Subject: Welding arm for our site and job-shop customers

Hello,

Our customers weld brackets, frames and repairs in small batches, on steel tables and on large plates that can't be brought to a robot cell. We want to offer them a six-axis collaborative welding robot arm on a magnetic base. Two people carry it to the job, set it down, switch it on and teach it. We expect to sell 1,000 a year.

It has to carry 5 kg at the tool flange, our air-cooled MIG torch included, with a reach of 922 mm from the shoulder to the last wrist joint. Each joint should run at 180°/s and turn through at least 270°. The wire tip should come back to a taught point within 0.1 mm. Complete with base and torch, it may weigh 40 kg at most.

It stands on clean mild steel at least 10 mm thick, and the contact area must fit a patch 400 mm across. The air is at 0 to 45 °C, with dust and splashes, so we need IP54. Welding current must not find its way through the arm to earth.

People work beside it without a fence. It must stop when it touches someone, and it must not sag when the power fails. Someone will also lean on the parked arm: it should hold a 150 N sideways pull on the torch handle, square to the plane of its links.

Our control box gives 48 V DC, 15 A at most for the motors, a second 48 V line of 1.5 A that drops out in an emergency stop, and a field bus. Usual work should take about 270 W. The tool face is ISO 9409-1-50-4-M6, with an eight-pole M12 socket beside it for other tools. Only the torch's hose may hang outside. Our service bench must be able to change a drive or a cable with hand tools.

Regards

**Design reasoning**

**1. What the shoulder has to lift**

The worst case is the arm stretched out level, with the wrist bent so that the tool flange reaches 963 mm. The payload alone gives 5 × 9.81 × 0.963 = 47 N m at the shoulder. With the links and drives I estimate 121 N m, to be confirmed by weighing. The elbow sees 5 × 9.81 × 0.538 = 26 N m from the payload. Wrist 1 sees 7 N m, and about 10 with the wrist's own weight. Two joint sizes cover this: a large one for base, shoulder and elbow, and a small one for the wrist.

**2. Links that fold past each other**

The upper arm is 425 mm long, the forearm 395 and the wrist offset 102, which makes 922. A forked elbow would keep both links in one plane. But tubes of Ø92 and Ø80 that start 73 mm from the elbow touch at 60° (atan 46/73 + asin 40/86), which leaves only 240° of turn. So the upper arm runs 138 mm beside the base axis and the forearm passes it, with 52 mm between the tubes. The elbow gets 320° and the other joints 350°.

**3. Gear and motor**

A planetary gear with 3 arcminutes of backlash would let the wire tip move 1.2 mm where it stands farthest from the shoulder, at 1.4 m. I take hat-type strain wave gears, size 25 and size 14, each with a crossed roller bearing. The flexspline is fixed to the joint's housing and the toothed ring to the neighbouring link, at 101:1.

The large frameless motor has a Ø58 rotor and a 32 mm stack. At 12 kPa of gap shear, which an uncooled motor bears for long, it gives π/2 × 0.058² × 0.032 × 12,000 = 2.0 N m. At 70 % efficiency that is 141 N m at the joint. I rate the joint at 125 N m and 150 peak. The small motor (Ø29 × 12) is specified at 0.3 N m, which takes 19 kPa; at 12 kPa it still gives 0.19 N m, or 13.4 N m at its joint, against the 10 needed.

**4. Holding still, and knowing where it is**

Spring-applied brakes close when their coils lose current. They hold 2 × 101 = 202 N m in shoulder and elbow and 0.4 × 101 = 40 N m in a small joint.

The base joint gets a weaker brake, since no weight turns it. In a hard stop the gear's friction adds to the brake: with 2 N m, up to 202 / 0.7 = 289 N m would reach the magnets, which slip on clean steel at about 3 × 4,500 × 0.15 × 0.135 = 273 N m. A brake of 0.7 N m holds 71 N m and passes on 101 at most. The controller limits the motor there to 70 N m. Friction adds to a slowing motor too, so then it may give only 0.7 N m at its shaft, and it lets go before the brake closes. A Ø4 pin stands out of this drive, and only the shoulder housing has a hole for it. So it can't be fitted to shoulder or elbow, where the arm would sag.

A tip error of 0.1 mm at 1.4 m is 0.004°, so each joint also reads its angle behind the gear. The cable tube is fixed to the output and brings that angle back to a second magnet ring beside the motor's ring. One reader serves both. The drive board measures motor current, from which contact with a person is sensed.

**5. Cables through the middle**

Slip rings would allow endless turning, which nobody asks for. Loose cores in a Ø5 sleeve run through each cable tube instead. Half a turn over the 117 mm large tube stretches an outer core by only 0.1 mm. The supply reaches the elbow through 1.5 mm² cores. From there to the last wrist joint three thinner cores share each pole, with a fuse at each wrist board. The wrist's inlet plug has seven ways and its outlet six, so the supply can't be plugged in behind the fuse.

**6. A drive that comes out whole**

Gear, bearing, motor, brake and encoders form a closed, greased unit that is run in on the bench. Captive screws fix it to its link: twelve M4 on Ø100, or eight M3 on Ø64. At 2.8 N m of tightening an M4 clamps with about 3.5 kN, so friction carries 12 × 3,500 × 0.15 × 0.05 = 315 N m. A hard stop of shoulder or elbow can pass on 289, and 9 % is too little on an assumed friction. The slip torque must be measured before release; if it falls short, the faces need a friction shim. A long hexagon key reaches the screws from the open cap through Ø4.2 holes. No screw shows at the seam, and the grease stays shut in.

**7. Housings and tubes**

The links are T housings, Ø116 and Ø80, in A356. Milling them from solid would cut most of the block away, and the hollow behind the port is undercut. At 1,000 arms a year, gravity die casting on a sand core suits both. One large casting serves shoulder and upper arm; only the port's machining differs, and the shoulder's has a hole for the base drive's pin.

The upper arm is a 92 × 3.5 tube in 6061. Under 120 N m along its whole 281 mm it lets the tool flange drop 0.38 mm. A 60 × 3.5 tube would allow 1.5 mm. The forearm is an 80 × 3 tube on a cast elbow bend.

**8. Three magnets, insulated**

Three magnets always sit flat; four can rock. Their soles fit a 358 mm circle. The worst tipping line lies between the two that stand 140° apart, 181 mm from the third, which then has to pull 121 / 0.181 = 670 N of its nominal 4.5 kN. A hard stop of the shoulder, at up to 289 N m, asks 1,600 N with the arm level, and more with it upright, since its thrust then acts 222 mm above the steel.

A 3 mm laminate sheet parts base plate and magnet bars. It juts out 5 mm, which gives 9 mm of creepage with the plate's chamfer. Insulating shoulder washers and caps cover the twelve plate screws.

**9. Keeping dust and splashes out**

Each turning seam has a lip seal, and each cap a foam gasket squeezed from 1 to 0.7 mm. Collars round the screws limit the squeeze.

**Making**

- Foot, T housings and elbow bend: gravity die cast, machined, painted.
- Link tubes: stock tube, faced and bored; pin holes reamed after bonding.
- Output flanges, motor housings, bearing plates, encoder seats, end section: turned from 6061 and drilled.
- Rotor shafts: 42CrMo4, turned, hardened, ground. Cable tubes: stainless steel 304, turned.
- Caps and orange rings: moulded PC-ABS. Light ring: moulded PC. Bands: moulded EPDM.
- Torch bracket: laser-cut from 12 mm plate. Base bars: sawn flat bar.
- Bought: gears, bearings, motors, brakes, encoders, magnets, torch, seals, plugs, screws.

**Assembly and service**

1. Join magnets, bars, sheet and plate; bolt the foot down on four M8.
2. Build each motor, the base's with its pin, then each drive; grease, close and run it in. Measure there what its brake holds, since the base's brake looks like the other large ones.
3. Screw the tube flanges to their housings. Bond the link tubes in a fixture that keeps the joint axes parallel; ream and pin them there.
4. Slide each drive into its housing and screw it down from the cap's end.
5. Join the links from the foot outward with the captive screws.
6. Fit boards, thread and plug the cables, close the caps.
7. Fit tool board, tool flange, adapter, bracket, clamp and torch; teach the wire tip.

For service, the cap gives access to board, cables and link screws. In the wrist the board comes off first.

**Check against the brief**

- Reach 922 mm: met.
- Payload 5 kg: not shown yet. With its centre at the flange I estimate 121 N m against 125 rated. The margin is thin: a centre 80 mm further out uses it up. The links must be weighed, and lightened if the sum passes 125. Torch and holder use 1.7 kg of the payload.
- 180°/s: to be tested. It asks 3,030 rpm, for which both motor sizes are wound; at 3,000 rpm a joint would reach only 178°/s.
- 270° of turn: met, 320° at the elbow and 350° elsewhere. The controller must keep the links off each other in some poses.
- 0.1 mm repeatability: to be tested.
- 40 kg: met, about 34 kg by estimate.
- 400 mm patch: met, 358 mm.
- Grip on 10 mm steel: to be tested. On oily or painted steel the base may still slip in a hard stop of the base joint. Where the slip torque measured on such steel is below 101 N m, the steel must be cleaned first. With its weaker brake the base joint takes nearly three times as long to stop. A shoulder or elbow drive does fit the base, so spare drives are marked with their joint.
- IP54: to be tested. 0 to 45 °C: to be tested; the large winding may near 100 °C at full lasting torque, and the drive stops at 110.
- Welding current kept out: met in layout, with an acetal liner round the torch as well; insulation to be tested.
- Stop on contact: to be tested. At 180°/s and full reach the flange runs at 3.0 m/s, and the payload alone strikes with 23 J. In unfenced work the controller therefore caps every part of arm and torch at 0.25 m/s, where the payload strikes with 0.16 J, until measured contact forces allow more. A swing of 1 m between seams then takes 4 s.
- No sag without power: holding is met by calculation, 202 N m against 121 at the shoulder and 40 against 10 at wrist 1. The dip while the brakes close is to be tested.
- 150 N sideways on the parked torch: met by calculation. The handle's lower end is 230 mm from wrist 2's axis, so 35 N m against 40. Its upper end is 0.33 m from the base axis, so 50 N m against 71; if the arm is parked with the handle more than 71 / 150 = 0.47 m out, the base joint gives way, so it must be parked folded, as drawn. A pull within the arm's plane has a lever of up to 0.33 m on wrist 1, 50 N m, and makes it slip. A powered wrist also gives way.
- 48 V, 15 A for the motors: met, since the control box limits the sum of the drives. The brakes take 45 W / 48 V = 0.94 A of the 1.5 A on the stop line. 270 W: to be tested.
- Field bus: a CAN pair reaches every board; whether the control box speaks CAN is still to be asked of you.
- Tool face and M12 socket: met, with four M6 on Ø50, a Ø31.5 H7 recess, a Ø6 H7 pin hole and eight poles.
- Only the hose outside: met.
- Bench service with hand tools: met for drives and cables.
- 1,000 a year: the processes suit it, but the bench hours for 6,000 drives a year must be worked out; not costed.

The model that follows shows its swings faster than the speed cap allows.

design.py (build123d, millimetres) builds the pieces and their assembly, and ends with product, the parts list, where each made piece names the folder of its shop programs. Its other words: bodies: what moves as one, the first standing still; joins: how the copies of a body hold; joints: a tree, each at 0 in the pose drawn; holds_by: the pair that keeps a setting, or hand, or load; stops: copies that meet at the end of a range; couples: gears, screws, belts and cables; cables: drawn only; order: each copy with the way it comes from, and how far; show: about six seconds of the product at work; stands: false if it is held, hung or bolted down; mounted: what a wall, door or bench holds; yearly: how many are made in a year; spec: the ratings, loads, sizes and flows of such a product; drives: what moves each axis; tools: tool points with their payload; unit: two parts of one bought reducer or screw; tolerances: datums, sizes and fits that matter, by piece. Part 1 of 3:

FILE: design.py
"""Six-axis welding cobot (5 kg, 922 mm reach) with a MIG torch, on a base of three switchable magnets."""

import functools
import math
from types import SimpleNamespace

from build123d import *


# ---- Axes ----
SHOULDER_HEIGHT, UPPER_ARM, FOREARM, WRIST_OFFSET, FLANGE_OFFSET = 152, 425, 395, 102, 100
UPPER_ARM_ANGLE, FOREARM_ANGLE, WRIST_ANGLE = 56.5, 161.5, 205  # from +x toward +z
GEAR_RATIO = 101  # 202-tooth ring turned by a fixed 200-tooth flexspline

# ---- Fits and threads ----
SEAM, PLAY, LEAD = 0.5, 0.04, 0.5  # gap at a turning seam, play of a pilot, lead-in chamfer
SLIP, STRETCH = 0.1, 0.98  # play at a clocking dowel or flat; free size of a rubber ring over its seat
PRESS, BEARING_PRESS = 0.02, 0.01  # interference of dowels, and of bearings on their shafts
HUB_PRESS, BOND = 0.03, 0.02  # interference of a rotor shaft in the H7 bores of its cam and hubs; play of a bonded encoder ring
CLOSE = 0.01  # play of the pilots that centre a gear on its motor housing
PITCH = {2: 0.4, 2.5: 0.45, 3: 0.5, 4: 0.7, 5: 0.8, 6: 1, 8: 1.25}
CLEARANCE = {2: 2.4, 2.5: 2.9, 3: 3.4, 4: 4.5, 5: 5.5, 6: 6.6, 8: 9}
CAP_HEAD = {2: (3.8, 1.5), 2.5: (4.5, 2), 3: (5.5, 2.5), 4: (7, 3), 5: (8.5, 4), 6: (10, 5), 8: (13, 6)}  # ISO 4762: head, key
BUTTON_HEAD = {2.5: (4.7, 1.4, 1.5), 3: (5.7, 1.65, 2), 4: (7.6, 2.2, 2.5)}  # ISO 7380: head, height, key
RUN_OUT = 2  # pitches of drilled hole under a blind thread

# ---- Joints: z runs from the face of the driven link to the cap, the side port looks along +x ----
LARGE = SimpleNamespace(
    name="Large", d=116, rim=136, port_z=73, port_x=65, blend=6,  # housing
    cap_h=5, cap_d=95, cap_circle=104, cap_m=3,  # cap and orange ring
    room=110, port_wall=12, port_hole=36, web=7, boss=8,  # inside of the housing
    m=4, count=12, thread=8, out_circle=77, fix_circle=102, gear_screw=25,  # size 25 gear faces
    link_circle=100, link_screw=12,  # the captive screws that hold the closed drive on its link
    hold_m=3, hold_screw=16, gear_dowel=20,  # what keeps the gear shut and clocked without its housing
    pilot=62, flange_d=107, flange_t=4, hub=26, hub_l=8, seal_w=4, nose_seal=(21, 29, 4),  # output flange
    tube=18, tube_bore=15, tube_bearing=(17, 23, 4), tube_bearing_name="6703",  # cable tube
    size=25, gear_d=110, spline_d=90, spline_top=16, cup=62, rollers=85, race=90, race_top=37, brim_top=40,  # gear
    mount_top=46, barrel=92, barrel_top=80, nose=46, plate_top=87,  # motor housing
    stator=80, rotor=58, stack_z=45.5, stack=32, rotor_hub=20, coil=4, coil_gap=1,  # frameless motor
    bearing=(25, 37, 7), bearing_name="6805", inner_ring=28.8, front_z=30, rear_z=77, shaft_seal=(25, 40, 5),
    shaft_bore=19, shaft_end=24, flats=22, rotor_seat=28, collar=32, puller_circle=31,  # rotor shaft, and the threads that draw its cam off
    brake_d=70, brake_h=14, brake_circle=62, brake_screw=16, brake_seat=2.5, plate_circle=86, plate_screw=12,
    motor_ring=48, out_ring=34, tracks=(22, 15.5), pillar=25, pillar_af=5, board_d=95,
    inlet_place=(37, 11), inlet_poles=2,  # radius and angle of the supply's inlet on the board
    riser=50, plug_r=37, inner_plug_r=(16, 16), wire=2, supply_plug="XT30", supply_poles=2, motor_plug="MR30", pin_hole=1.8)  # harness
SMALL = SimpleNamespace(
    name="Small", d=80, rim=96, port_z=53, port_x=49, blend=7,
    cap_h=4, cap_d=62, cap_circle=70, cap_m=2.5,
    room=73, port_wall=10, port_hole=28, web=5, boss=7,
    m=3, count=8, thread=7, out_circle=44, fix_circle=64, gear_screw=16,  # size 14 gear faces
    link_circle=64, link_screw=10,
    hold_m=2, hold_screw=10, gear_dowel=16,
    pilot=34, flange_d=70, flange_t=3, hub=16, hub_l=9, seal_w=3, nose_seal=(14, 20, 3),
    tube=11, tube_bore=8, tube_bearing=(10, 15, 4), tube_bearing_name="6700",
    size=14, gear_d=70, spline_d=50, spline_top=10, cup=35, rollers=50, race=54, race_top=23, brim_top=25.5,
    mount_top=29.5, barrel=57.5, barrel_top=51, nose=32, plate_top=56.5,
    stator=48, rotor=29, stack_z=32.5, stack=12, rotor_hub=12, coil=3.5, coil_gap=1.5,
    bearing=(17, 26, 5), bearing_name="6803", inner_ring=19.9, front_z=19, rear_z=48.5, shaft_seal=(17, 28, 4),
    shaft_bore=12, shaft_end=16, flats=14.5, rotor_seat=19.5, collar=22, puller_circle=20,
    brake_d=46, brake_h=12, brake_circle=40, brake_screw=16, brake_seat=0, plate_circle=53, plate_screw=10,
    motor_ring=32, out_ring=25, tracks=(14.4, 11.2), pillar=24, pillar_af=4, board_d=62,
    inlet_place=(25.8, 12), inlet_poles=7,  # an empty middle way makes the inlet's plug too wide for the outlet behind the fuse
    riser=33, plug_r=25.5, inner_plug_r=(9.5, 11), wire=1.2, supply_plug="XH", supply_poles=6, motor_plug="XH", pin_hole=1)
PORT_STEP, CAST_WALL, PILOT_L, BOSS_L, SPOT = 0.25, 4, 3, 10, 1
GASKET_FREE, GASKET_T, RING_SEAT, RING_EDGE = 1, 0.7, 1.7, 2.9  # foam squeezed by 30 %; heights over the rim
SKIRT, SKIRT_GAP, CAP_PLAY, CAP_WALL, GATE_FLAT = 1, 0.2, 0.6, 1.8, 0.6
WAVE_SPRING, BOARD_T, RING_T, RING_GROOVE, RING_GAP = 1.2, 1.6, 0.6, 0.7, 3.5  # RING: single-turn retaining rings
HUB_TOP, SHAFT_TOP, TUBE_SHOULDER, ENCODER_H, READER_Z, READER_T = -5, -1, -0.5, 4, 6.5, 1.2  # heights over the brake
HOLD_ANGLE, GEAR_DOWEL_ANGLE, GEAR_PILOT, BRAKE_SPLINES = 135, 225, 1.5, 8
BASE_PIN_L, BASE_PIN_ANGLE = 10, 45  # keeps the base drive, whose brake is weak, out of shoulder and elbow
ZERO_MARK, ZERO_MARK_L, ZERO_MARK_ANGLE = 2, 4, 270
PILLAR_ANGLE, BRAKE_ANGLE, NOTCH = 60, 30, 7
KEY_HOLE, SEAL_SECTION = 4.2, 2.5  # the way of a hexagon key from the cap to a link screw; the seam's seal
FOOT_CLOCK, SHOULDER_CLOCK, BEND_CLOCK, WRIST_CLOCK, COLLAR_CLOCK = -5.5, 4, -7.5, -12, 33.75  # in the parked arm each link screw stands under a key hole
STATOR_PIN, STATOR_PIN_L, STATOR_GROOVE, STATOR_PIN_ANGLE = 2, 6, 1.3, 210
SINK_Y, SINK_DECK, SINK_SCREW_ANGLES, SINK_SEAT, SINK_SCREW = (13.5, 33.5), 2, (33, 147), 14, 20  # heat sink under the bridge of a large board
PAD_L, PAD_FREE, PAD_T = 64, 1, 0.8  # its gap pad
PLUG_ANGLE = {"bus": -25, "motor": 90, "thermistor": 132, "brake": 152, "encoder": 255}
RISER_ANGLE = PLUG_ANGLE | {"thermistor": 118, "brake": 168}  # where each lead passes the board's edge
PLUG = {"XT30": (5, 5.2, 5.2, 17.5), "MR30": (3.5, 6.7, 5.2, 17.5),  # pitch, ends, depth, mated height; these two bear 15 A
        "XH": (2.5, 4.9, 5.8, 9.8), "GH": (1.25, 4.5, 4.2, 7.3), "SH": (1, 3, 2.9, 6.3)}  # JST, 3 A, 1 A and 1 A a contact
TAIL, TAIL_L = {"XT30": 1.6, "MR30": 1.6, "XH": 0.9}, 3.4  # solder tails of the through-hole headers
BUS_POLES, BRAKE_POLES, READER_POLES = 4, 2, 7  # no plug fits a socket of another kind
SIGNAL_WIRE, WIRE_BEND, HARNESS_D = 0.9, 3.1, 5  # a core of the bus; bend radius in diameters; all cores in their sleeve
ARCH_SLANT = 55  # leads arch aslant into the two tall plugs at a large board's edge, and so stay inside the cap's brim

# ---- Links ----
FOOT_D, FOOT_SKIRT, FOOT_NECK = 149, 14, 64
FOOT_ANGLE, FOOT_BOLT_ANGLE = 133, 60  # the socket looks out between two magnets; the bolts count from it
FOOT_DOWEL_ANGLE = FOOT_BOLT_ANGLE + 45
FOOT_H = SHOULDER_HEIGHT - LARGE.port_z
FOOT_CIRCLE, FOOT_SEAT, POCKET_R, POCKET_FLARE = 132, 18, 7.5, 30
FOOT_DOWEL, FOOT_DOWEL_H, FOOT_SLOT = 8, 9, 2  # one round seat and one slot
FOOT_MOUTH, FOOT_ROOM, FOOT_BOSS = 138, 97, (21, 27)
SOCKET_Z, SOCKET_X, SOCKET_BOSS, SOCKET_M = 32, 76, 32, 20
UPPER_D, UPPER_BORE, UPPER_FLANGE, UPPER_FLANGE_T, UPPER_PILOT, UPPER_CIRCLE = 92, 85, 113, 7, 90, 102
UPPER_SEAT, UPPER_SPIGOT_L, UPPER_SPIGOT_BORE = 86, 30, 78
UPPER_L = UPPER_ARM - 2 * (LARGE.port_x + UPPER_FLANGE_T)
BAND_D, BAND_SKIRT, BAND_L, BAND_LIP = 118, 12, 27, (1, 2)
BEND_X, WRIST_NECK = 73, 62  # seams of the forearm, from J3 and from J4
FORE_BORE, FORE_SEAT, SPIGOT_L, SPIGOT_BORE, FORE_PIN = 74, 75, 22, 66, 4
FORE_L = FOREARM - BEND_X - WRIST_NECK

# ---- End section: z = 0 at the seam of J6, the tool lies toward -z ----
END_D, COLLAR_H, LIGHT_H, BUTTON_Z, BUTTON_M, BUTTON_SEAT = 78, 14, 3, -26, 12, 37
BUTTON_ANGLES, TOOL_SOCKET_ANGLE = (247.5, 337.5), 67.5
LIGHT_RING_H = LIGHT_H - 0.2  # bedded in clear sealant, so that the flange seats on metal
FLANGE_Z = SMALL.port_z - FLANGE_OFFSET
ISO_BOSS, ISO_BOSS_H, ISO_CIRCLE, ISO_RECESS, ISO_RECESS_H, ISO_PIN = 63, 3, 50, 31.5, 6, 6  # ISO 9409-1-50-4-M6
COLLAR_FLOOR, END_PILOT, END_ROOM, END_FLOOR, END_CIRCLE, END_SEAT, END_ANGLE = -12, 70, 65, -34, 53, -40.5, 22.5
TOOL_BOARD_D, TOOL_BOARD_HOLE, TOOL_BOARD_ANGLE, SPACER_H, WINDOW, LAMPS = 62, 10, 67.5, 2, 6, 8
END_DOWEL, END_DOWEL_R, END_DOWEL_ANGLE, END_SLOT = 3, 33, 157.5, 4
TOOL_PLUGS = {"power": (11, 90, "XH", 2), "bus": (11, 270, "GH", BUS_POLES), "teach": (19, 225, "GH", 2), "record": (19, 330, "GH", 2),
              "socket": (19.5, 67.5, "GH", 8)}  # radius, angle, series, poles
TOOL_LOOPS = {"teach": (14, -32.5, 0.8), "record": (16.5, -31.5, 0.8), "socket": (20, -31, 2.6)}  # radius and height of each lead's spare turn, and its thickness
SLEEVE_BORE, SLEEVE_D, SLEEVE_L, SLEEVE_SEAT = 4.3, 6, 22, 4  # sleeves that keep the leads off the flange's screws
LIGHT_PIPE_R = TOOL_BOARD_D / 2 + 0.4  # the ring's tongues end just outside the board's lamps

# ---- Torch and its holder ----
ADAPTER_D, ADAPTER_H, ADAPTER_SLOT, ADAPTER_SEAT = 66, 19, 3, 9
BRACKET_T, BRACKET_X, BRACKET_LEAN, BRACKET_END = 12, (-31, 15), 30, 34
BRACKET_SCREWS, TIE_SCREW = (-22, -4), (-3, -86)
BRACKET_DOWEL = (sum(BRACKET_SCREWS) / 2, 0)
BRACKET_TOP = FLANGE_Z - ADAPTER_H + ADAPTER_SLOT
TORCH_AT, TORCH_LEAN = (-140, 0, -179), 11
CLAMP_L, CLAMP_W, CLAMP_NOSE, CLAMP_FLAT, CLAMP_BORE, SLIT = 37, 50, 33, 13, 40, 2
TONGUE_X, TONGUE_T, TONGUE_SCREWS = 52, 8, ((34, -8), (45, -17), (34, -26))
HOLDER_DOWEL, HOLDER_DOWEL_L, TONGUE_DOWELS = 4, 12, ((45, -5), (45, -29))
LUG_W, LUG_H, LUG_PLAY = 6, 4, 0.4  # the torch's lug, which passes the liner and clocks the torch in its clamp
PINCH_X, PINCH_Z, PINCH_SEAT = -26.5, (-9, -28), 8
HANDLE_D, HANDLE_L, WAIST, NUT_D, NUT_Z, NUT_L, NUT_NOSE, NUT_END = 43, 94, 34, 50, -42, 41, 32, -103
NECK_D, NECK_CORNER, NECK_BEND, NECK_RADIUS, NOZZLE_D, NOZZLE_FROM, NOZZLE_TO = 17, 266, 30, 80, 22, 48, 121
HOSE_D = 36

# ---- Magnetic base ----
BASE_H, PLATE_D, PLATE_T, PLATE_SEAT = 70, 168, 13, 10
SHEET_D, SHEET_T, BUSH_D, BUSH_COLLAR, BUSH_COLLAR_T, SCREW_CAP_T = 178, 3, 8, 12, 1.5, 2  # insulation between the magnets and the arm
MAGNET_ANGLES = (190, 330, 80)  # the third stands behind the foot
MAGNET_R, MAGNET_D, MAGNET_W, MAGNET_H, MAGNET_CAP, MAGNET_CAP_SCREWS = 135, 88, 62, 74, 12, (52, 44)
MAGNET_DISC, MAGNET_DISC_H = 50, 30
LEVER_L, LEVER_Z, LEVER_ANGLES = 118, 32, (-90, -90, -130)  # where each ratchet lever is parked; every stroke leaves 25 mm for the fingers
MAGNET_ON, MAGNET_STROKE, STEM_D, STEM_H = -90, 180, 12, 15  # all three stand at their "on" stop
BAR_FROM, BAR_TO, BAR_T, BAR_H, BAR_PLATE_SCREWS, BAR_SCREW_PITCH, BAR_SEAT = 31, 170, 12, 20, (37, 57), 48, 6
BAR_Y, BAR_Z = (MAGNET_W + BAR_T) / 2, BASE_H - PLATE_T - SHEET_T - BAR_H / 2

ON_FLOOR = (Align.CENTER, Align.CENTER, Align.MIN)
HANGING = (Align.CENTER, Align.CENTER, Align.MAX)


# ======== Sketches and features that many pieces share ========

def around(r, angle, z=0):
    return (r * math.cos(math.radians(angle)), r * math.sin(math.radians(angle)), z)


def circle_of(diameter, count, start=0, z=0):
    return [around(diameter / 2, start + 360 * k / count, z) for k in range(count)]


def half_section(*corners):
    """Corners (diameter, z) or (diameter, z, chamfer) of a turned shape, as a sketch to revolve about Z."""
    plain, points = [Vector(c[0] / 2, c[1]) for c in corners], []
    for k, (corner, here) in enumerate(zip(corners, plain)):
        beside = (plain[k - 1], plain[(k + 1) % len(plain)])
        points += [here + (p - here).normalized() * corner[2] for p in beside] if len(corner) > 2 else [here]
    with BuildSketch(Plane.XZ) as section:
        with BuildLine():
            Polyline(*points, close=True)
        make_face()
    return section.sketch


def disc(plane, diameter):
    with BuildSketch(plane) as round_face:
        Circle(diameter / 2)
    return round_face.sketch


def level(z):
    return Plane.XY.offset(z)


def underside(z):
    return Plane((0, 0, z), (1, 0, 0), (0, 0, -1))


def radial(r, angle, z):
    return Plane(around(r, angle, z), (0, 0, 1), around(1, angle))


def holes(face, points, d, depth, kind="drill"):
    """A set of like holes that start on a face: drilled, reamed, flat-bottomed, tapped blind or tapped through."""
    return SimpleNamespace(at=[face.from_local_coords(p) for p in points], up=face.z_dir, d=d, depth=depth, kind=kind)


def cut_holes(sets):
    steps = [(h, h.d, h.depth) for h in sets] + [(h, h.d - PITCH[h.d], h.depth + RUN_OUT * PITCH[h.d]) for h in sets if h.kind == "tap"]
    add([Solid.make_cylinder(d / 2, depth, Plane(p, z_dir=-h.up)) for h, d, depth in steps for p in h.at], mode=Mode.SUBTRACT)


def output_circle(s, z=0):
    return circle_of(s.out_circle, s.count, 180 / s.count, z)


def fixing_circle(s, z=0):
    return circle_of(s.fix_circle, s.count, 0 if s is LARGE else 180 / s.count, z)


def link_screw_circle(s, z=0):
    return circle_of(s.link_circle, s.count, 180 / s.count, z)


def key_circle(s, z=0):
    """A quarter of a pitch from the housing's screws, clear of the cap's bosses."""
    return circle_of(s.link_circle, s.count, (-90 if s is LARGE else 90) / s.count, z)


def flange_rim(s):
    return s.flange_t + 1.5


def race_bottom(s):
    """Under the output bearing's outer ring a link screw has room to come out of its link, but not out of the flange."""
    return s.link_screw + s.m + LEAD


def seal_bore(s):
    return s.flange_d + 2 * SEAL_SECTION


def cap_circle(s, z=0):
    return circle_of(s.cap_circle, 4, 45, z)


def dowel_place(s, z=0):
    return [(s.out_circle / 2, 0, z)]


def hold_circle(s, z=0):
    return circle_of(s.fix_circle, 2, HOLD_ANGLE, z)


def gear_dowel_place(s, z=0):
    return [around(s.fix_circle / 2, GEAR_DOWEL_ANGLE, z)]


def base_pin_place(z=0):
    return [around(LARGE.fix_circle / 2, BASE_PIN_ANGLE, z)]


def brim_holes(s, top, t):
    """For the housing's screws, the two holding screws, the dowel, and the key of the link screws."""
    face = level(top)
    return [holes(face, fixing_circle(s), CLEARANCE[s.m], t), holes(face, hold_circle(s), CLEARANCE[s.hold_m], t), holes(face, gear_dowel_place(s), s.m + SLIP, t),
            holes(face, key_circle(s), KEY_HOLE, t)]


def from_below(points):
    return [(x, -y) for x, y, _ in points]


def clocked(face, angle):
    return Plane(face.location * Rot(0, 0, angle))


def driven_face_holes(s, face):
    """Threads and dowel seat by which a link takes a drive, and pockets for the heads of its output screws."""
    return [holes(face, link_screw_circle(s), s.m, s.thread, "tap"), holes(face, dowel_place(s), s.m + SLIP, s.thread - 1),
            holes(face, output_circle(s), CAP_HEAD[s.m][0] + 1, s.m + LEAD, "flat")]


def cut_pilot(face, d, depth):
    revolve(face.location * half_section((0, 0), (d + 2 * LEAD, 0), (d, -LEAD), (d, -depth), (0, -depth)), Axis(face.origin, face.z_dir), mode=Mode.SUBTRACT)


def flatted_bore(s, z):
    with BuildSketch(level(z)) as bore:
        Circle(s.shaft_end / 2)
        Rectangle(s.flats, s.shaft_end, mode=Mode.INTERSECT)
    return bore.sketch


def coil_room(s):
    """Diameter, floor and ceiling of the room for the end windings."""
    return s.stator - 2, s.stack_z - s.coil - s.coil_gap, s.stack_z + s.stack + s.coil + s.coil_gap


def rear_boss(s):
    return s.bearing[1] + 6


def brake_top(s):
    return s.plate_top + s.brake_h


def tube_bearing_z(s):
    return brake_top(s) + ENCODER_H + LEAD


def tube_top(s):
    return tube_bearing_z(s) + s.tube_bearing[2] + LEAD


def shaft_seal_top(s):
    return s.front_z - 2


def nose_seal_z(s):
    return s.flange_t - LEAD - s.nose_seal[2]


def board_top(s):
    return s.plate_top + s.pillar + BOARD_T


# ======== Housings ========

def port(s, x=None):
    return Plane((s.port_x if x is None else x, 0, s.port_z), (0, 1, 0), (1, 0, 0))


@functools.cache
def tee(d, z0, z1, port_z, port_x, blend):
    """The skin of a housing: a barrel and its side port, blended."""
    with BuildPart() as skin:
        with Locations((0, 0, z0)):
            Cylinder(d / 2, z1 - z0 + 2 * blend, align=ON_FLOOR, rotation=(0, 0, 150))
        extrude(disc(Plane((0, 0, port_z), (0, 0.5, -1), (1, 0, 0)), d - 2 * PORT_STEP), port_x)
        fillet(skin.edges().filter_by(GeomType.BSPLINE), blend)
        split(bisect_by=level(z1), keep=Keep.BOTTOM)
    return skin.part


def driven_port(s):
    return clocked(port(s), SHOULDER_CLOCK if s is LARGE else WRIST_CLOCK)


def housing_mouth(s):
    """Corners from the seam inward: the track of the seal, room for the link screws' heads, and the lead-in of the gear seat."""
    top = flange_rim(s) + s.m
    return [(seal_bore(s) + 2 * LEAD, SEAM), (seal_bore(s), SEAM + 2 * LEAD), (seal_bore(s), top), (s.gear_d + PLAY, top + 3)]


def housing_room(s, port_d, port_to, stock=0, past=0):
    """The hollow of a housing: gear seat, web, motor room with four cap bosses, and the way into the port."""
    web_top, seat, web_bore = s.mount_top + s.web + SPOT, s.gear_d + PLAY - 2 * stock, s.barrel + 0.6 - 2 * stock
    with BuildPart() as room:
        extrude(disc(port(s, 0), port_d), port_to)
        if port_to > s.port_x:
            Cylinder(s.d / 2, web_top, align=ON_FLOOR, rotation=(0, 0, 150), mode=Mode.SUBTRACT)
        else:
            split(bisect_by=level(web_top), keep=Keep.TOP)
        mouth = [(seat, SEAM - past)] if stock else housing_mouth(s)
        revolve(Rot(0, 0, 160) * half_section((0, SEAM - past), *mouth, (seat, s.mount_top - stock), (web_bore, s.mount_top - stock), (web_bore, web_top),
                                              (s.room, web_top), (s.room, s.rim + past), (0, s.rim + past)), Axis.Z)
        with BuildSketch(level(s.rim - BOSS_L)):
            with PolarLocations(s.cap_circle / 2 + s.boss / 2, 4, 45):
                SlotCenterToCenter(s.boss, s.boss)
        extrude(amount=BOSS_L + (stock or past), mode=Mode.SUBTRACT)
    return room.part


def housing_holes(s):
    web, t = underside(s.mount_top), s.web + SPOT
    return [holes(web, fixing_circle(s), CLEARANCE[s.m], t), holes(web, from_below(hold_circle(s)), CAP_HEAD[s.hold_m][0] + 0.5, t),
            holes(web, from_below(gear_dowel_place(s)), s.m + SLIP, t), holes(web, from_below(key_circle(s)), KEY_HOLE, t),
            holes(level(s.mount_top + t), fixing_circle(s), CAP_HEAD[s.m][0] + 0.6, SPOT, "flat"), holes(level(s.rim), cap_circle(s), s.cap_m, 7, "tap")]


def zero_mark_place(s):
    return around(s.d / 2, ZERO_MARK_ANGLE, SEAM)


def cut_zero_mark(s):
    """The joint's zero is set by this notch."""
    extrude(disc(Plane(zero_mark_place(s)), ZERO_MARK), ZERO_MARK_L, mode=Mode.SUBTRACT)


def driven_housing(s):
    """A T housing whose port is turned by the neighbouring joint."""
    with BuildPart() as housing:
        add(tee(s.d, SEAM, s.rim, s.port_z, s.port_x, s.blend))
        add(housing_room(s, s.d - 2 * CAST_WALL, s.port_x - s.port_wall), mode=Mode.SUBTRACT)
        extrude(disc(port(s), s.port_hole), -s.port_wall, mode=Mode.SUBTRACT)
        cut_pilot(port(s), s.pilot, PILOT_L + LEAD)
        cut_holes(housing_holes(s) + driven_face_holes(s, driven_port(s)))
        if s is LARGE:
            cut_holes([holes(underside(s.mount_top), from_below(base_pin_place()), s.m + SLIP, s.web + SPOT)])  # the arm housings lack this hole
        cut_zero_mark(s)
    return housing.part


def make_shoulder_housing():
    return driven_housing(LARGE)


def make_wrist_housing():
    return driven_housing(SMALL)


def tube_screw_circle(z=0):
    return circle_of(UPPER_CIRCLE, LARGE.count, 180 / LARGE.count, z)


def arm_port_holes():
    return [holes(port(LARGE), tube_screw_circle(), 4, LARGE.thread, "tap"), holes(port(LARGE), [(0, -UPPER_CIRCLE / 2)], 4 - PRESS, 6, "ream")]


def make_arm_housing():
    s = LARGE
    with BuildPart() as housing:
        add(tee(s.d, SEAM, s.rim, s.port_z, s.port_x, s.blend))
        add(housing_room(s, s.d - 2 * CAST_WALL, s.port_x - s.port_wall), mode=Mode.SUBTRACT)
        extrude(disc(port(s), s.port_hole), -s.port_wall, mode=Mode.SUBTRACT)
        cut_pilot(port(s), UPPER_PILOT, PILOT_L + LEAD)
        cut_holes(housing_holes(s) + arm_port_holes())
        cut_zero_mark(s)
    return housing.part


def add_spigot(face):
    """The forearm tube is bonded and pinned on this."""
    revolve(face.location * half_section((0, 0), (FORE_SEAT - 0.1, 0), (FORE_SEAT - 0.1, SPIGOT_L, 1), (0, SPIGOT_L)), Axis(face.origin, face.z_dir))


def cross_pin_holes(face, d, depth, count=2):
    """Reamed through tube and spigot at once, while the bonded link lies in the fixture that keeps its two axes parallel."""
    middle = face.origin + face.z_dir * SPIGOT_L / 2
    ways = [face.x_dir * x + face.y_dir * y for x, y, _ in circle_of(2, count)]
    return [holes(Plane(middle + way * d / 2, z_dir=way), [(0, 0)], FORE_PIN - PRESS, depth, "ream through") for way in ways]


def make_forearm_housing():
    s, seam = SMALL, port(SMALL, WRIST_NECK)
    with BuildPart() as housing:
        add(tee(s.d, SEAM, s.rim, s.port_z, WRIST_NECK, s.blend))
        add_spigot(seam)
        add(housing_room(s, SPIGOT_BORE, WRIST_NECK + SPIGOT_L), mode=Mode.SUBTRACT)
        cut_holes(housing_holes(s) + cross_pin_holes(seam, FORE_SEAT, 5))
        cut_zero_mark(s)
    return housing.part


def cap_edge(s):
    return s.d - 2 * SKIRT - CAP_PLAY


def cap_collar(s):
    """The cap stands on four collars round its screws, which limit the gasket's squeeze."""
    return CLEARANCE[s.cap_m] + 1.6


def cap(s):
    outer, inner = s.cap_d - CAP_PLAY, s.cap_d - 2.8
    with BuildPart() as lid:
        revolve(half_section((0, s.cap_h), (outer - 0.2, s.cap_h, 0.3), (outer, RING_SEAT), (cap_edge(s), RING_SEAT), (cap_edge(s), GASKET_T), (inner, GASKET_T),
                             (inner - 0.4, s.cap_h - CAP_WALL, 0.4), (0, s.cap_h - CAP_WALL)), Axis.Z)
        with Locations(*cap_circle(s)):
            Cylinder(cap_collar(s) / 2, GASKET_T, align=ON_FLOOR)
        split(bisect_by=Plane.YZ.offset(cap_edge(s) / 2 - GATE_FLAT), keep=Keep.BOTTOM)
        cut_holes([holes(level(RING_SEAT), cap_circle(s), CLEARANCE[s.cap_m], RING_SEAT)])
    return lid.part


def cap_gasket(s):
    with BuildPart() as gasket:  # closed-cell foam, drawn at its free thickness
        with BuildSketch():
            Circle(cap_edge(s) / 2)
            Circle((s.cap_circle - s.boss) / 2, mode=Mode.SUBTRACT)
            with Locations(*cap_circle(s)):
                Circle(cap_collar(s) / 2, mode=Mode.SUBTRACT)
        extrude(amount=GASKET_FREE)
    return gasket.part


def cap_ring_holes(s):
    return [holes(level(s.cap_h), cap_circle(s), BUTTON_HEAD[s.cap_m][0] + 0.5, s.cap_h - RING_EDGE),
            holes(level(RING_EDGE), cap_circle(s), CLEARANCE[s.cap_m], RING_EDGE - RING_SEAT)]


def cap_ring(s):
    with BuildPart() as ring:
        revolve(half_section((s.cap_d, RING_SEAT), (s.d - 2 * SKIRT, RING_SEAT), (s.d - 2 * SKIRT, SKIRT_GAP), (s.d, SKIRT_GAP), (s.d - 0.1, RING_EDGE),
                             (s.cap_d + 4, s.cap_h), (s.cap_d + 0.2, s.cap_h)), Axis.Z)
        cut_holes(cap_ring_holes(s))
    return ring.part


def make_large_cap_gasket():
    return cap_gasket(LARGE)


def make_small_cap_gasket():
    return cap_gasket(SMALL)


def make_large_cap():
    return cap(LARGE)


def make_small_cap():
    return cap(SMALL)


def make_large_cap_ring():
    return cap_ring(LARGE)


def make_small_cap_ring():
    return cap_ring(SMALL)


# ======== Foot and links ========

FOOT_FACE = clocked(level(FOOT_H), FOOT_CLOCK)


def foot_room(top=FOOT_H - LARGE.port_wall, bottom=0):
    slope = (FOOT_MOUTH - FOOT_ROOM) / top
    with BuildPart() as room:
        revolve(Rot(0, 0, 160) * half_section((0, bottom), (FOOT_MOUTH - slope * bottom, bottom), (FOOT_ROOM, top), (0, top)), Axis.Z)
        fillet(room.edges().filter_by(GeomType.CIRCLE).sort_by(Axis.Z)[-1], 3)
        with Locations(*foot_bolts(-3), *circle_of(FOOT_CIRCLE + 6, 2, FOOT_DOWEL_ANGLE, -3)):
            Cone(FOOT_BOSS[0] / 2, FOOT_BOSS[1] / 2, top + 3, align=ON_FLOOR, mode=Mode.SUBTRACT)
    return room.part


def socket_boss(x, bottom=0):
    with BuildSketch(Plane.YZ.offset(x)) as boss:
        with BuildLine():
            y, z = around(SOCKET_BOSS / 2, 3)[:2]
            spread = y + (SOCKET_Z + z - bottom) * math.tan(math.radians(3))
            ThreePointArc((y, SOCKET_Z + z), (0, SOCKET_Z + SOCKET_BOSS / 2), (-y, SOCKET_Z + z))
            Polyline((-y, SOCKET_Z + z), (-spread, bottom), (spread, bottom), (y, SOCKET_Z + z))
        make_face()
    return boss.sketch


def bolt_pocket_corners(length=20):
    """Mouth and root of one flank of the bolt pocket that opens along +x."""
    root = Vector(FOOT_CIRCLE / 2, 0) + Vector(around(POCKET_R, 90 + POCKET_FLARE))
    return root + Vector(around(length, POCKET_FLARE)), root


def foot_bolts(z=0):
    return circle_of(FOOT_CIRCLE, 4, FOOT_BOLT_ANGLE, z)


def foot_dowels(z=0):
    """The first lies in the slot, the second in the round seat."""
    return circle_of(FOOT_CIRCLE, 2, FOOT_DOWEL_ANGLE, z)


def foot_holes():
    return [*driven_face_holes(LARGE, FOOT_FACE), holes(underside(0), from_below(foot_bolts()), CLEARANCE[8], FOOT_SEAT),
            holes(underside(0), from_below(foot_dowels()[1:]), FOOT_DOWEL, FOOT_DOWEL_H, "ream")]


def make_foot():
    mouth, root = bolt_pocket_corners()
    with BuildPart() as foot:
        revolve(Rot(0, 0, 160) * half_section((0, 0), (FOOT_D, 0), (FOOT_D - 1, FOOT_SKIRT), (LARGE.d, FOOT_NECK), (LARGE.d - 1, FOOT_H), (0, FOOT_H)), Axis.Z)
        extrude(socket_boss(SOCKET_X), FOOT_ROOM / 2 - SOCKET_X)
        add(foot_room(), mode=Mode.SUBTRACT)
        with BuildSketch(mode=Mode.PRIVATE) as pocket:
            with BuildLine():
                ThreePointArc(root, (FOOT_CIRCLE / 2 - POCKET_R, 0), (root.X, -root.Y))
                Polyline((root.X, -root.Y), (mouth.X, -mouth.Y), mouth, root)
            make_face()
        with BuildSketch(level(FOOT_SEAT)):
            with PolarLocations(0, 4, FOOT_BOLT_ANGLE):
                add(pocket.sketch)
        extrude(amount=FOOT_H, mode=Mode.SUBTRACT)
        extrude(disc(radial(SOCKET_X, 0, SOCKET_Z), SOCKET_M), FOOT_ROOM / 2 - SOCKET_X, mode=Mode.SUBTRACT)  # M20 x 1.5
        with BuildSketch(), Locations(foot_dowels()[0]):
            SlotCenterToCenter(FOOT_SLOT, FOOT_DOWEL, rotation=FOOT_DOWEL_ANGLE)
        extrude(amount=FOOT_DOWEL_H, mode=Mode.SUBTRACT)
        cut_pilot(level(FOOT_H), LARGE.pilot, LARGE.port_wall)
        cut_holes(foot_holes())
    return foot.part


def tube_flange_holes():
    face = underside(0)
    return [holes(face, tube_screw_circle(), CLEARANCE[4], UPPER_FLANGE_T), holes(face, [(0, UPPER_CIRCLE / 2)], 4 + SLIP, UPPER_FLANGE_T)]


def tube_flange_pin_holes():
    return cross_pin_holes(level(UPPER_FLANGE_T), UPPER_SEAT, 5, 4)


def make_tube_flange():
    groove, spigot, end = UPPER_FLANGE - 2 * BAND_LIP[0], UPPER_SEAT - 0.1, UPPER_FLANGE_T + UPPER_SPIGOT_L
    with BuildPart() as flange:  # screwed to its housing before the tube is bonded and pinned on
        revolve(Rot(0, 0, 30) * half_section((UPPER_SPIGOT_BORE, -PILOT_L), (UPPER_PILOT - SLIP, -PILOT_L, LEAD), (UPPER_PILOT - SLIP, 0), (groove, 0), (groove, BAND_LIP[1]),
                                             (UPPER_FLANGE, BAND_LIP[1]), (UPPER_FLANGE, UPPER_FLANGE_T), (spigot, UPPER_FLANGE_T), (spigot, end, 1), (UPPER_SPIGOT_BORE, end)), Axis.Z)
        cut_holes(tube_flange_holes() + tube_flange_pin_holes())
    return flange.part


def link_tube(d, bore, seat, seat_l, length, pin_holes):
    end = [(bore, seat_l + 1), (seat, seat_l + LEAD), (seat, 0, LEAD), (d, 0, LEAD)]
    with BuildPart() as tube:
        revolve(Rot(0, 0, 100) * half_section(*end, *[(size, length - z, *rest) for size, z, *rest in reversed(end)]), Axis.Z)
        cut_holes(pin_holes)
    return tube.part


def upper_tube_holes():
    return [h for face in (Plane.XY, underside(UPPER_L)) for h in cross_pin_holes(face, UPPER_D, 4, 4)]


def make_upper_arm_tube():
    return link_tube(UPPER_D, UPPER_BORE, UPPER_SEAT, UPPER_SPIGOT_L, UPPER_L, upper_tube_holes())


def band_inside():
    lip, rim, neck = (STRETCH * d for d in (UPPER_FLANGE - 2 * BAND_LIP[0], UPPER_FLANGE, UPPER_D))  # free sizes: one end grips the flange, the other the tube
    return [(neck, BAND_L), (neck, BAND_L - 1), (UPPER_D, BAND_L - 1), (rim, BAND_SKIRT), (rim, BAND_LIP[1]), (lip, BAND_LIP[1]), (lip, 0)]


def make_grey_band():
    with BuildPart() as band:
        revolve(half_section(*band_inside(), (BAND_D, 0), (BAND_D, BAND_SKIRT), (UPPER_D + 4, BAND_L)), Axis.Z)
    return band.part


BEND_FACE = clocked(Plane.XY, BEND_CLOCK)
BEND_SEAM = Plane((BEND_X, 0, -LARGE.port_x), (0, 1, 0), (1, 0, 0))


@functools.cache
def bend_body(wall=0):
    """A quarter bend that narrows from the elbow's diameter to the forearm's: each line along it is a quarter ellipse."""
    big, small, pull = LARGE.d / 2 - PORT_STEP - wall, SMALL.d / 2 - PORT_STEP - wall, 4 / 3 * math.tan(math.pi / 8)
    patches = []
    for quarter in range(45, 360, 90):
        rows, weights = [], []
        for angle, reach in ((quarter, 1), (quarter + 45, math.sqrt(2)), (quarter + 90, 1)):
            across, side, _ = around(reach, angle)
            start, end = Vector(big * across, big * side, 0), Vector(BEND_X, small * side, small * across - LARGE.port_x)
            rows.append([start, start + Vector(0, 0, pull * end.Z), end + Vector(pull * (start.X - end.X), 0, 0), end])
            weights.append([1 / reach] * 4)
        patches.append(Face.make_bezier_surface(rows, weights))
    edges = Shell(patches).edges()
    ends = [Face(Wire(edges.group_by(Axis.Z)[-1])), Face(Wire(edges.group_by(Axis.X)[-1]))]
    return Solid(Shell(patches + ends))


def bend_room(past=0):
    with BuildPart() as room:
        add(bend_body(CAST_WALL))
        split(bisect_by=level(-LARGE.port_wall), keep=Keep.BOTTOM)
        split(bisect_by=BEND_SEAM.offset(-CAST_WALL), keep=Keep.BOTTOM)
        extrude(disc(BEND_SEAM.offset(-CAST_WALL), SPIGOT_BORE), CAST_WALL + SPIGOT_L + past)
    return room.part


def make_elbow_bend():
    with BuildPart() as bend:
        add(bend_body())
        add_spigot(BEND_SEAM)
        add(bend_room(), mode=Mode.SUBTRACT)
        cut_pilot(Plane.XY, LARGE.pilot, LARGE.port_wall)
        cut_holes(driven_face_holes(LARGE, BEND_FACE) + cross_pin_holes(BEND_SEAM, FORE_SEAT, 5))
    return bend.part


def forearm_tube_holes():
    return [h for face in (Plane.XY, underside(FORE_L)) for h in cross_pin_holes(face, SMALL.d, 3)]


def make_forearm_tube():
    return link_tube(SMALL.d, FORE_BORE, FORE_SEAT, SPIGOT_L, FORE_L, forearm_tube_holes())


# ======== Inside a joint: made pieces ========

def output_flange_holes(s):
    return [holes(level(s.flange_t), output_circle(s), CLEARANCE[s.m], s.flange_t), holes(level(flange_rim(s)), link_screw_circle(s), CLEARANCE[s.m], flange_rim(s)),
            holes(level(s.flange_t), dowel_place(s), s.m - PRESS, s.flange_t, "ream through")]


def output_flange(s):
    rim, collar, seal = flange_rim(s), s.flange_d + 2, s.nose_seal[1]
    with BuildPart() as flange:
        revolve(half_section((s.tube_bore, -s.hub_l), (s.hub, -s.hub_l, LEAD), (s.hub, -PILOT_L), (s.pilot - PLAY, -PILOT_L, LEAD), (s.pilot - PLAY, 0),
                             (collar, 0), (collar, rim - s.seal_w), (s.flange_d, rim - s.seal_w), (s.flange_d, rim, 0.3), (s.spline_d + PLAY, rim, 0.3),
                             (s.spline_d + PLAY, s.flange_t), (seal, s.flange_t, LEAD), (seal, nose_seal_z(s)), (s.tube + PLAY, nose_seal_z(s), 0.3),
                             (s.tube + PLAY, 1 - s.hub_l), (s.tube_bore, 1 - s.hub_l)), Axis.Z)
        cut_holes(output_flange_holes(s))
    return flange.part


def cable_tube(s):
    seat, shoulder = s.tube_bearing[0] - CLOSE, brake_top(s) + TUBE_SHOULDER
    with BuildPart() as tube:  # its ground end carries the output encoder ring and runs in the tube bearing
        revolve(half_section((s.tube_bore, 1 - s.hub_l), (s.tube, 1 - s.hub_l, 0.4), (s.tube, shoulder), (seat, shoulder), (seat, tube_top(s), 0.4),
                             (s.tube_bore, tube_top(s))), Axis.Z)
    return tube.part


def motor_housing_holes(s):
    t = s.mount_top - s.brim_top
    pin = [holes(level(s.mount_top), base_pin_place(), s.m - PRESS, t, "ream through")] if s is LARGE else []  # filled in the base drive alone
    return [*brim_holes(s, s.mount_top, t), *pin, holes(level(s.barrel_top), circle_of(s.plate_circle, 3), s.cap_m, 6, "tap")]


def stator_pin_place(s, r):
    return radial(r, STATOR_PIN_ANGLE, s.stack_z + s.stack / 2)


def stator_pin_hole(s):
    return holes(stator_pin_place(s, s.barrel / 2), [(0, 0)], STATOR_PIN - PRESS, (s.barrel - s.stator) / 2 + LEAD, "ream through")


def bearing_groove(s):
    """Diameter and lower flank of the groove for the ring under the front bearing."""
    return s.bearing[1] + 1, s.front_z - RING_GROOVE


def cam_groove(s):
    """The same for the ring under the wave generator."""
    return s.shaft_end - 0.6, cam_span(s)[0] - RING_GROOVE


def motor_housing(s):
    (_, outside, width), (_, seal, seal_w), (groove, groove_z) = s.bearing, s.shaft_seal, bearing_groove(s)
    nose, (room, floor, _), spigot = shaft_seal_top(s) - seal_w, coil_room(s), s.brim_top - GEAR_PILOT
    seat, mouth, stack_top = s.stator + PLAY, s.stator + 0.3, s.stack_z + s.stack
    with BuildPart() as housing:  # the front bearing goes in from the gear's side, so that its seat and the gear's pilot are turned at once
        revolve(half_section((seal, nose, LEAD), (s.nose, nose, LEAD), (s.nose, spigot), (s.race - CLOSE, spigot, 0.3), (s.race - CLOSE, s.brim_top),
                             (s.gear_d - 0.2, s.brim_top), (s.gear_d - 0.2, s.mount_top, LEAD), (s.barrel, s.mount_top), (s.barrel, s.barrel_top, 0.3),
                             (mouth, s.barrel_top, 0.3), (mouth, stack_top + 1), (seat, stack_top), (seat, s.stack_z), (room, s.stack_z), (room, floor),
                             (outside - 3, floor, LEAD), (outside - 3, s.front_z + width), (outside, s.front_z + width), (outside, shaft_seal_top(s), 0.3),
                             (seal, shaft_seal_top(s))), Axis.Z)
        extrude(disc(level(groove_z), groove), RING_GROOVE, mode=Mode.SUBTRACT)
        with Locations(Rot(0, 0, PLUG_ANGLE["motor"]) * Pos(s.plate_circle / 2, 0, s.barrel_top)):
            Box(3 * NOTCH, NOTCH, NOTCH - 1, align=HANGING, mode=Mode.SUBTRACT)  # the motor lead turns upward here
        cut_holes([*motor_housing_holes(s), stator_pin_hole(s)])
    return housing.part


def cam_span(s):
    return s.flange_t + 1.5, s.spline_top


def shaft_flats(s):
    """From and to, for the wave generator and for the brake hub."""
    return (s.flange_t - 0.2, s.spline_top), (s.plate_top + LEAD, brake_top(s) + SHAFT_TOP)


def rotor_shaft(s):
    ((front, cam), (hub, rear)), (groove, groove_z) = shaft_flats(s), cam_groove(s)
    nose, end, seat, body = s.nose_seal[0], s.shaft_end + HUB_PRESS, s.bearing[0] + BEARING_PRESS, s.rotor_seat - PLAY
    shoulder, collar_z = s.front_z + s.bearing[2], s.stack_z + s.rotor_hub
    with BuildPart() as shaft:  # its nose runs in a seal in the output flange, which keeps the grease out of the bore
        revolve(half_section((s.shaft_bore, SEAM), (nose, SEAM, 0.4), (nose, front), (end, front, 0.3), (end, cam), (seat, cam + LEAD), (seat, shoulder), (body, shoulder, 0.3),
                             (body, collar_z), (s.collar, collar_z), (s.collar, collar_z + 2), (body, collar_z + 2), (body, s.rear_z), (seat, s.rear_z),
                             (seat, hub - LEAD), (end, hub), (end, rear, LEAD), (s.shaft_bore, rear)), Axis.Z)
        with Locations((0, 0, groove_z)):
            add(make_ring(groove, s.collar, RING_GROOVE), mode=Mode.SUBTRACT)
        for z0, z1 in shaft_flats(s):
            with Locations((0, 0, z0)), PolarLocations((s.flats - SLIP) / 2 + 2, 2):
                Box(4, s.shaft_end, z1 - z0, align=ON_FLOOR, mode=Mode.SUBTRACT)
    return shaft.part


def sink_screws(z=0):
    return [around(LARGE.plate_circle / 2, angle, z) for angle in SINK_SCREW_ANGLES]


def bearing_plate_holes(s):
    top, t = level(s.plate_top), s.plate_top - s.barrel_top
    posts = circle_of(s.plate_circle, 3, PILLAR_ANGLE) + (sink_screws() if s is LARGE else [])
    return [holes(top, circle_of(s.plate_circle, 3), CLEARANCE[s.cap_m], t), holes(top, posts, s.cap_m, t, "tap through"),
            holes(top, circle_of(s.brake_circle, 3, BRAKE_ANGLE), s.cap_m, s.plate_top - coil_room(s)[2], "tap through")]


def plate_spigot(s):
    return s.barrel_top - 1.5


def brake_pilot(s):
    return s.bearing[0] + 7


def lead_slot_end(s):
    """In the large plate the slot opens into the recess for the end winding."""
    return s.stator / 2 + (0 if s is LARGE else LEAD + NOTCH / 2)

def bearing_plate(s):
    (_, outside, width), (room, _, ceiling), boss = s.bearing, coil_room(s), rear_boss(s)
    pilot, spigot, floor, hole = s.stator + 0.3 - CLOSE, plate_spigot(s), s.rear_z + width + WAVE_SPRING, s.bearing[0] + 4
    with BuildPart() as plate:
        revolve(half_section((outside, s.rear_z, 0.3), (boss, s.rear_z), (boss, spigot), (pilot, spigot, 0.3), (pilot, s.barrel_top), (s.barrel, s.barrel_top),
                             (s.barrel, s.plate_top, 0.3), (brake_pilot(s) - PLAY, s.plate_top), (brake_pilot(s) - PLAY, s.plate_top + 1, 0.3), (hole, s.plate_top + 1),
                             (hole, floor), (outside, floor)), Axis.Z)
        if s is LARGE:
            revolve(half_section((boss, spigot), (room, spigot), (room, ceiling), (boss, ceiling)), Axis.Z, mode=Mode.SUBTRACT)  # the end winding lies in this recess
        with BuildSketch(level(spigot)), PolarLocations(lead_slot_end(s) + NOTCH / 2, 1, PLUG_ANGLE["motor"]):
            SlotCenterToCenter(NOTCH, NOTCH)  # the motor lead rises here, inside the diameter that the housing's web slides over
        extrude(amount=s.plate_top - spigot, mode=Mode.SUBTRACT)
        cut_holes(bearing_plate_holes(s))
    return plate.part


def sensor_places(s, z=0):
    return [(0, s.tracks[0], z), (0, -s.tracks[1], z)]


def reader_pilot(s):
    return s.tube_bearing[1] + 3


def encoder_seat_holes(s):
    top = level(brake_top(s) + READER_Z)
    return [holes(top, circle_of(s.brake_circle, 2), CLEARANCE[2.5], READER_Z), holes(top, sensor_places(s), 4, READER_Z - ENCODER_H),
            holes(top, circle_of(s.brake_circle, 3, BRAKE_ANGLE), CAP_HEAD[s.cap_m][0] + 0.5, READER_Z)]


def encoder_seat(s):
    """Centred on the brake; it carries the cable tube's bearing, and centres the reader on that bearing."""
    (_, outside, width), z, deck = s.tube_bearing, brake_top(s), tube_bearing_z(s)
    room, boss, top = s.brake_circle - CAP_HEAD[s.cap_m][0] - 2.5, reader_pilot(s) - PLAY, deck + width + 0.6
    with BuildPart() as seat:  # the boss is low and bevelled, and so stays 1.5 clear of the solder tails under the board
        revolve(half_section((room, z), (s.brake_d + PLAY, z), (s.brake_d + PLAY, z - 2, 0.3), (s.brake_d + 2, z - 2), (s.brake_d + 2, z + READER_Z, 0.3),
                             (boss, z + READER_Z), (boss, top, 1), (outside - 2, top), (outside - 2, deck + width), (outside - BEARING_PRESS, deck + width),
                             (outside - BEARING_PRESS, deck, 0.3), (room, deck)), Axis.Z)
        cut_holes(encoder_seat_holes(s))
    return seat.part


def drive_board(s):
    with BuildPart() as board:
        with BuildSketch():
            Circle(s.board_d / 2)
            Circle(s.tube_bore / 2, mode=Mode.SUBTRACT)
            with PolarLocations(s.plate_circle / 2, 3, PILLAR_ANGLE):
                Circle(s.cap_m / 2 + 0.1, mode=Mode.SUBTRACT)
            for name, series, poles in (("power", s.supply_plug, s.inlet_poles), ("tube power", s.supply_plug, s.supply_poles), ("motor", s.motor_plug, 3)):
                with PolarLocations(plug_places(s)[name][0], 1, plug_places(s)[name][1]), GridLocations(0, PLUG[series][0], 1, poles):
                    Circle(s.pin_hole / 2, mode=Mode.SUBTRACT)
        extrude(amount=BOARD_T)
    return board.part


def sink_top():
    return LARGE.plate_top + LARGE.pillar - PAD_T


def sink_room():
    return LARGE.brake_d + 4


def heat_sink_holes():
    s, top, height = LARGE, level(sink_top()), sink_top() - LARGE.plate_top
    return [holes(underside(s.plate_top), from_below(sink_screws()), CLEARANCE[s.cap_m], SINK_SEAT), holes(top, sink_screws(), CAP_HEAD[s.cap_m][0] + 0.5, height - SINK_SEAT, "flat")]


def make_large_heat_sink():
    s = LARGE
    with BuildPart() as sink:  # spans brake and reader under the transistors and shunts; its two feet take their heat to the bearing plate
        with BuildSketch(level(s.plate_top)):
            Circle(s.board_d / 2)
            with Locations((0, sum(SINK_Y) / 2)):
                Rectangle(s.board_d, SINK_Y[1] - SINK_Y[0], mode=Mode.INTERSECT)
        extrude(amount=sink_top() - s.plate_top)
        extrude(disc(level(s.plate_top), sink_room()), sink_top() - SINK_DECK - s.plate_top, mode=Mode.SUBTRACT)
        cut_holes(heat_sink_holes())
    return sink.part


def make_thermal_pad():
    with BuildPart() as pad:  # drawn at its free thickness
        Box(PAD_L, SINK_Y[1] - SINK_Y[0], PAD_FREE, align=ON_FLOOR)
    return pad.part


def make_large_output_flange():
    return output_flange(LARGE)


def make_small_output_flange():
    return output_flange(SMALL)


def make_large_cable_tube():
    return cable_tube(LARGE)


def make_small_cable_tube():
    return cable_tube(SMALL)


def make_large_motor_housing():
    return motor_housing(LARGE)


def make_small_motor_housing():
    return motor_housing(SMALL)


def make_large_rotor_shaft():
    return rotor_shaft(LARGE)


def make_small_rotor_shaft():
    return rotor_shaft(SMALL)


def make_large_bearing_plate():
    return bearing_plate(LARGE)


def make_small_bearing_plate():
    return bearing_plate(SMALL)


def make_large_encoder_seat():
    return encoder_seat(LARGE)


def make_small_encoder_seat():
    return encoder_seat(SMALL)


def make_large_drive_board():
    return drive_board(LARGE)


def make_small_drive_board():
    return drive_board(SMALL)


# ======== Inside a joint: bought units ========

def make_circular_spline(s):
    with BuildPart() as ring:
        revolve(half_section((s.cup + 1.6, s.flange_t), (s.spline_d, s.flange_t, LEAD), (s.spline_d, s.spline_top, 0.3), (s.cup + 1.6, s.spline_top, 0.3)), Axis.Z)
        top, t = level(s.spline_top), s.spline_top - s.flange_t
        cut_holes([holes(top, output_circle(s), CLEARANCE[s.m], t), holes(top, dowel_place(s), s.m + SLIP, t)])
    return ring.part


def roller_track(s, gap):
    middle, depth = (race_bottom(s) + s.race_top) / 2 - 1, s.m / 2
    return [(s.rollers + gap, middle - depth), (s.rollers + gap + 2 * depth, middle), (s.rollers + gap, middle + depth)]


def inner_ring_threads(s):
    return holes(underside(s.spline_top), output_circle(s), s.m, 3 * s.m, "tap through")


def make_output_bearing_inner_ring(s):
    top, lip, step = s.race_top - 1, s.spline_d + 2, s.spline_top + 1.5
    with BuildPart() as ring:
        revolve(half_section((s.cup + 2, s.spline_top), (s.spline_d + CLOSE, s.spline_top), (s.spline_d + CLOSE, s.spline_top - PILOT_L), (lip, s.spline_top - PILOT_L),
                             (lip, step), (s.rollers, step), *roller_track(s, 0), (s.rollers, top), (s.cup + 2, top)), Axis.Z)
        cut_holes([inner_ring_threads(s)])
    return ring.part


def outer_ring_threads(s):
    face, height = level(s.race_top), s.race_top - race_bottom(s)
    return [holes(face, fixing_circle(s), s.m, height, "tap through"), holes(face, hold_circle(s), s.hold_m, 3 * s.hold_m, "tap through")]


def make_output_bearing_outer_ring(s):
    recess, floor, bore, relief = s.race + 3 + CLOSE, s.race_top - GEAR_PILOT - 0.3, s.rollers + 0.1, s.spline_d + 3
    with BuildPart() as ring:  # the flexspline is centred in its recess, not by the casting
        revolve(half_section((bore, race_bottom(s)), *roller_track(s, 0.1), (bore, floor), (recess, floor), (recess, s.race_top),
                             (s.gear_d, s.race_top, 0.3), (s.gear_d, race_bottom(s), LEAD)), Axis.Z)
        if s is LARGE:
            extrude(disc(level(s.spline_top), relief), 2, mode=Mode.SUBTRACT)  # clears the inner ring's lip
        top = level(s.race_top)
        cut_holes([*outer_ring_threads(s), holes(top, gear_dowel_place(s), s.m - PRESS, 6), holes(top, key_circle(s), KEY_HOLE, s.race_top - race_bottom(s))])
    return ring.part


def make_flexspline(s):
    mouth, skin, pilot = s.flange_t + 1, s.race_top + 0.6, s.race_top - GEAR_PILOT
    with BuildPart() as hat:
        revolve(half_section((s.cup, mouth), (s.cup + 1.5, mouth), (s.cup + 1.5, s.spline_top), (s.cup + 1, s.spline_top + 1), (s.cup + 1, s.race_top),
                             (s.race + 1, s.race_top), (s.race + 1, pilot), (s.race + 3, pilot, 0.3), (s.race + 3, s.race_top),
                             (s.gear_d - 0.2, s.race_top), (s.gear_d - 0.2, s.brim_top, 0.3), (s.race, s.brim_top), (s.race, skin), (s.cup, skin)), Axis.Z)
        cut_holes(brim_holes(s, s.brim_top, s.brim_top - s.race_top))
    return hat.part


def cam_puller_threads(s):
    z0, z1 = cam_span(s)
    return holes(underside(z0), circle_of(s.puller_circle, 2), s.cap_m, z1 - z0, "tap through")


def make_wave_generator(s):
    z0, z1 = cam_span(s)
    with BuildPart() as cam:  # it enters at the flexspline's mouth, which alone can go oval; the oval is drawn round
        revolve(half_section((0, z0), (s.cup - 0.1, z0, LEAD), (s.cup - 0.1, z1), (s.cup - 3, z1), (s.cup - 3, z1 - 1), (0.75 * s.cup, z1 - 1), (0.75 * s.cup, z1), (0, z1)), Axis.Z)
        extrude(flatted_bore(s, z0), z1 - z0, mode=Mode.SUBTRACT)
        cut_holes([cam_puller_threads(s)])
    return cam.part


def make_stator(s):
    z0, z1, bore = s.stack_z, s.stack_z + s.stack, s.rotor + 1
    with BuildPart() as stator:
        revolve(half_section((bore, z0), (bore + 3, z0), (bore + 3, z0 - s.coil, 1), (s.stator - 4, z0 - s.coil, 1), (s.stator - 4, z0), (s.stator, z0, LEAD),
                             (s.stator, z1), (s.stator - 4, z1), (s.stator - 4, z1 + s.coil, 1), (bore + 3, z1 + s.coil, 1), (bore + 3, z1), (bore, z1)), Axis.Z)
        with Locations((0, 0, z0)), PolarLocations(bore / 2, 18):
            Box(2, 1.5, s.stack, align=ON_FLOOR, mode=Mode.SUBTRACT)
        with Locations((0, 0, z0)), PolarLocations(s.stator / 2, 1, STATOR_PIN_ANGLE):
            Box(2 * (STATOR_GROOVE + SLIP), STATOR_PIN + SLIP, s.stack, align=ON_FLOOR, mode=Mode.SUBTRACT)  # key groove, behind a tooth
    return stator.part


def make_magnet_rotor(s):
    hub_top, top, room = s.stack_z + s.rotor_hub, s.stack_z + s.stack, rear_boss(s) + 2
    recess = [(room, top), (room, hub_top)] if s is LARGE else []  # clears the boss of the rear bearing
    with BuildPart() as rotor:
        revolve(half_section((s.rotor_seat, s.stack_z), (s.rotor, s.stack_z), (s.rotor, top), *recess, (s.rotor_seat, hub_top, LEAD)), Axis.Z)
    return rotor.part


def reader_threads(s):
    return holes(level(brake_top(s)), circle_of(s.brake_circle, 2), 2.5, 6, "tap through")


def brake_screws(s):
    return circle_of(s.brake_circle, 3, BRAKE_ANGLE, brake_top(s) - s.brake_seat)


def make_brake(s):
    z, bore, room = s.plate_top, s.shaft_end + 6, s.brake_circle - 5
    with BuildPart() as brake:  # counter plate, room for the disc, armature and coil body
        revolve(half_section((brake_pilot(s), z), (s.brake_d, z), (s.brake_d, z + 1.5), (s.brake_d - 1, z + 1.5), (s.brake_d - 1, z + 3.7), (s.brake_d, z + 3.7),
                             (s.brake_d, brake_top(s), 0.3), (bore, brake_top(s)), (bore, z + 3.7), (room, z + 3.7), (room, z + 1.5), (brake_pilot(s), z + 1.5)), Axis.Z)
        cut_holes([holes(level(brake_top(s)), circle_of(s.brake_circle, 3, BRAKE_ANGLE), CLEARANCE[s.cap_m], s.brake_h), reader_threads(s)])
        if s.brake_seat:
            with Locations(*brake_screws(s)):
                Cylinder((CAP_HEAD[s.cap_m][0] + 0.5) / 2, s.brake_seat, align=ON_FLOOR, mode=Mode.SUBTRACT)
    return brake.part


def brake_splines(s, z, play=0):
    with BuildSketch(level(z)) as splines:
        with PolarLocations(s.shaft_end / 2, BRAKE_SPLINES):
            Rectangle(6, 4 + play)
        Circle((s.shaft_end + 2.4 + play) / 2)
        Circle((s.shaft_end + 4 + play) / 2, mode=Mode.INTERSECT)
    return splines.sketch


def make_brake_hub(s):
    z, length = s.plate_top + LEAD, s.brake_h + HUB_TOP - LEAD
    with BuildPart() as hub:
        extrude(brake_splines(s, z), length)
        extrude(flatted_bore(s, z), length, mode=Mode.SUBTRACT)
    return hub.part


def make_brake_disc(s):
    z = s.plate_top + 1.6
    with BuildPart() as lining:  # slides on the hub's splines, so that the armature clamps it to the counter plate; drawn released
        extrude(disc(level(z), s.brake_circle - 6), 2)
        extrude(brake_splines(s, z, SLIP), 2, mode=Mode.SUBTRACT)
    return lining.part


def make_motor_encoder_ring(s):
    z, hub = brake_top(s), s.shaft_end + 4
    with BuildPart() as ring:  # a puller's claws grip in the step under its rim
        revolve(half_section((0, z + HUB_TOP), (hub, z + HUB_TOP), (hub, z + LEAD), (s.motor_ring - 3, z + LEAD), (s.motor_ring - 3, z + 2), (s.motor_ring, z + 2),
                             (s.motor_ring, z + ENCODER_H), (s.out_ring + 1, z + ENCODER_H), (s.out_ring + 1, z + 1.5), (s.shaft_end + 1, z + 1.5),
                             (s.shaft_end + 1, z + SHAFT_TOP), (0, z + SHAFT_TOP)), Axis.Z)
        extrude(flatted_bore(s, z + HUB_TOP), SHAFT_TOP - HUB_TOP, mode=Mode.SUBTRACT)
    return ring.part


def puller_threads(s):
    return holes(level(brake_top(s) + ENCODER_H), circle_of(s.tube_bearing[0] + 7, 2), 2, 1.7, "tap through")
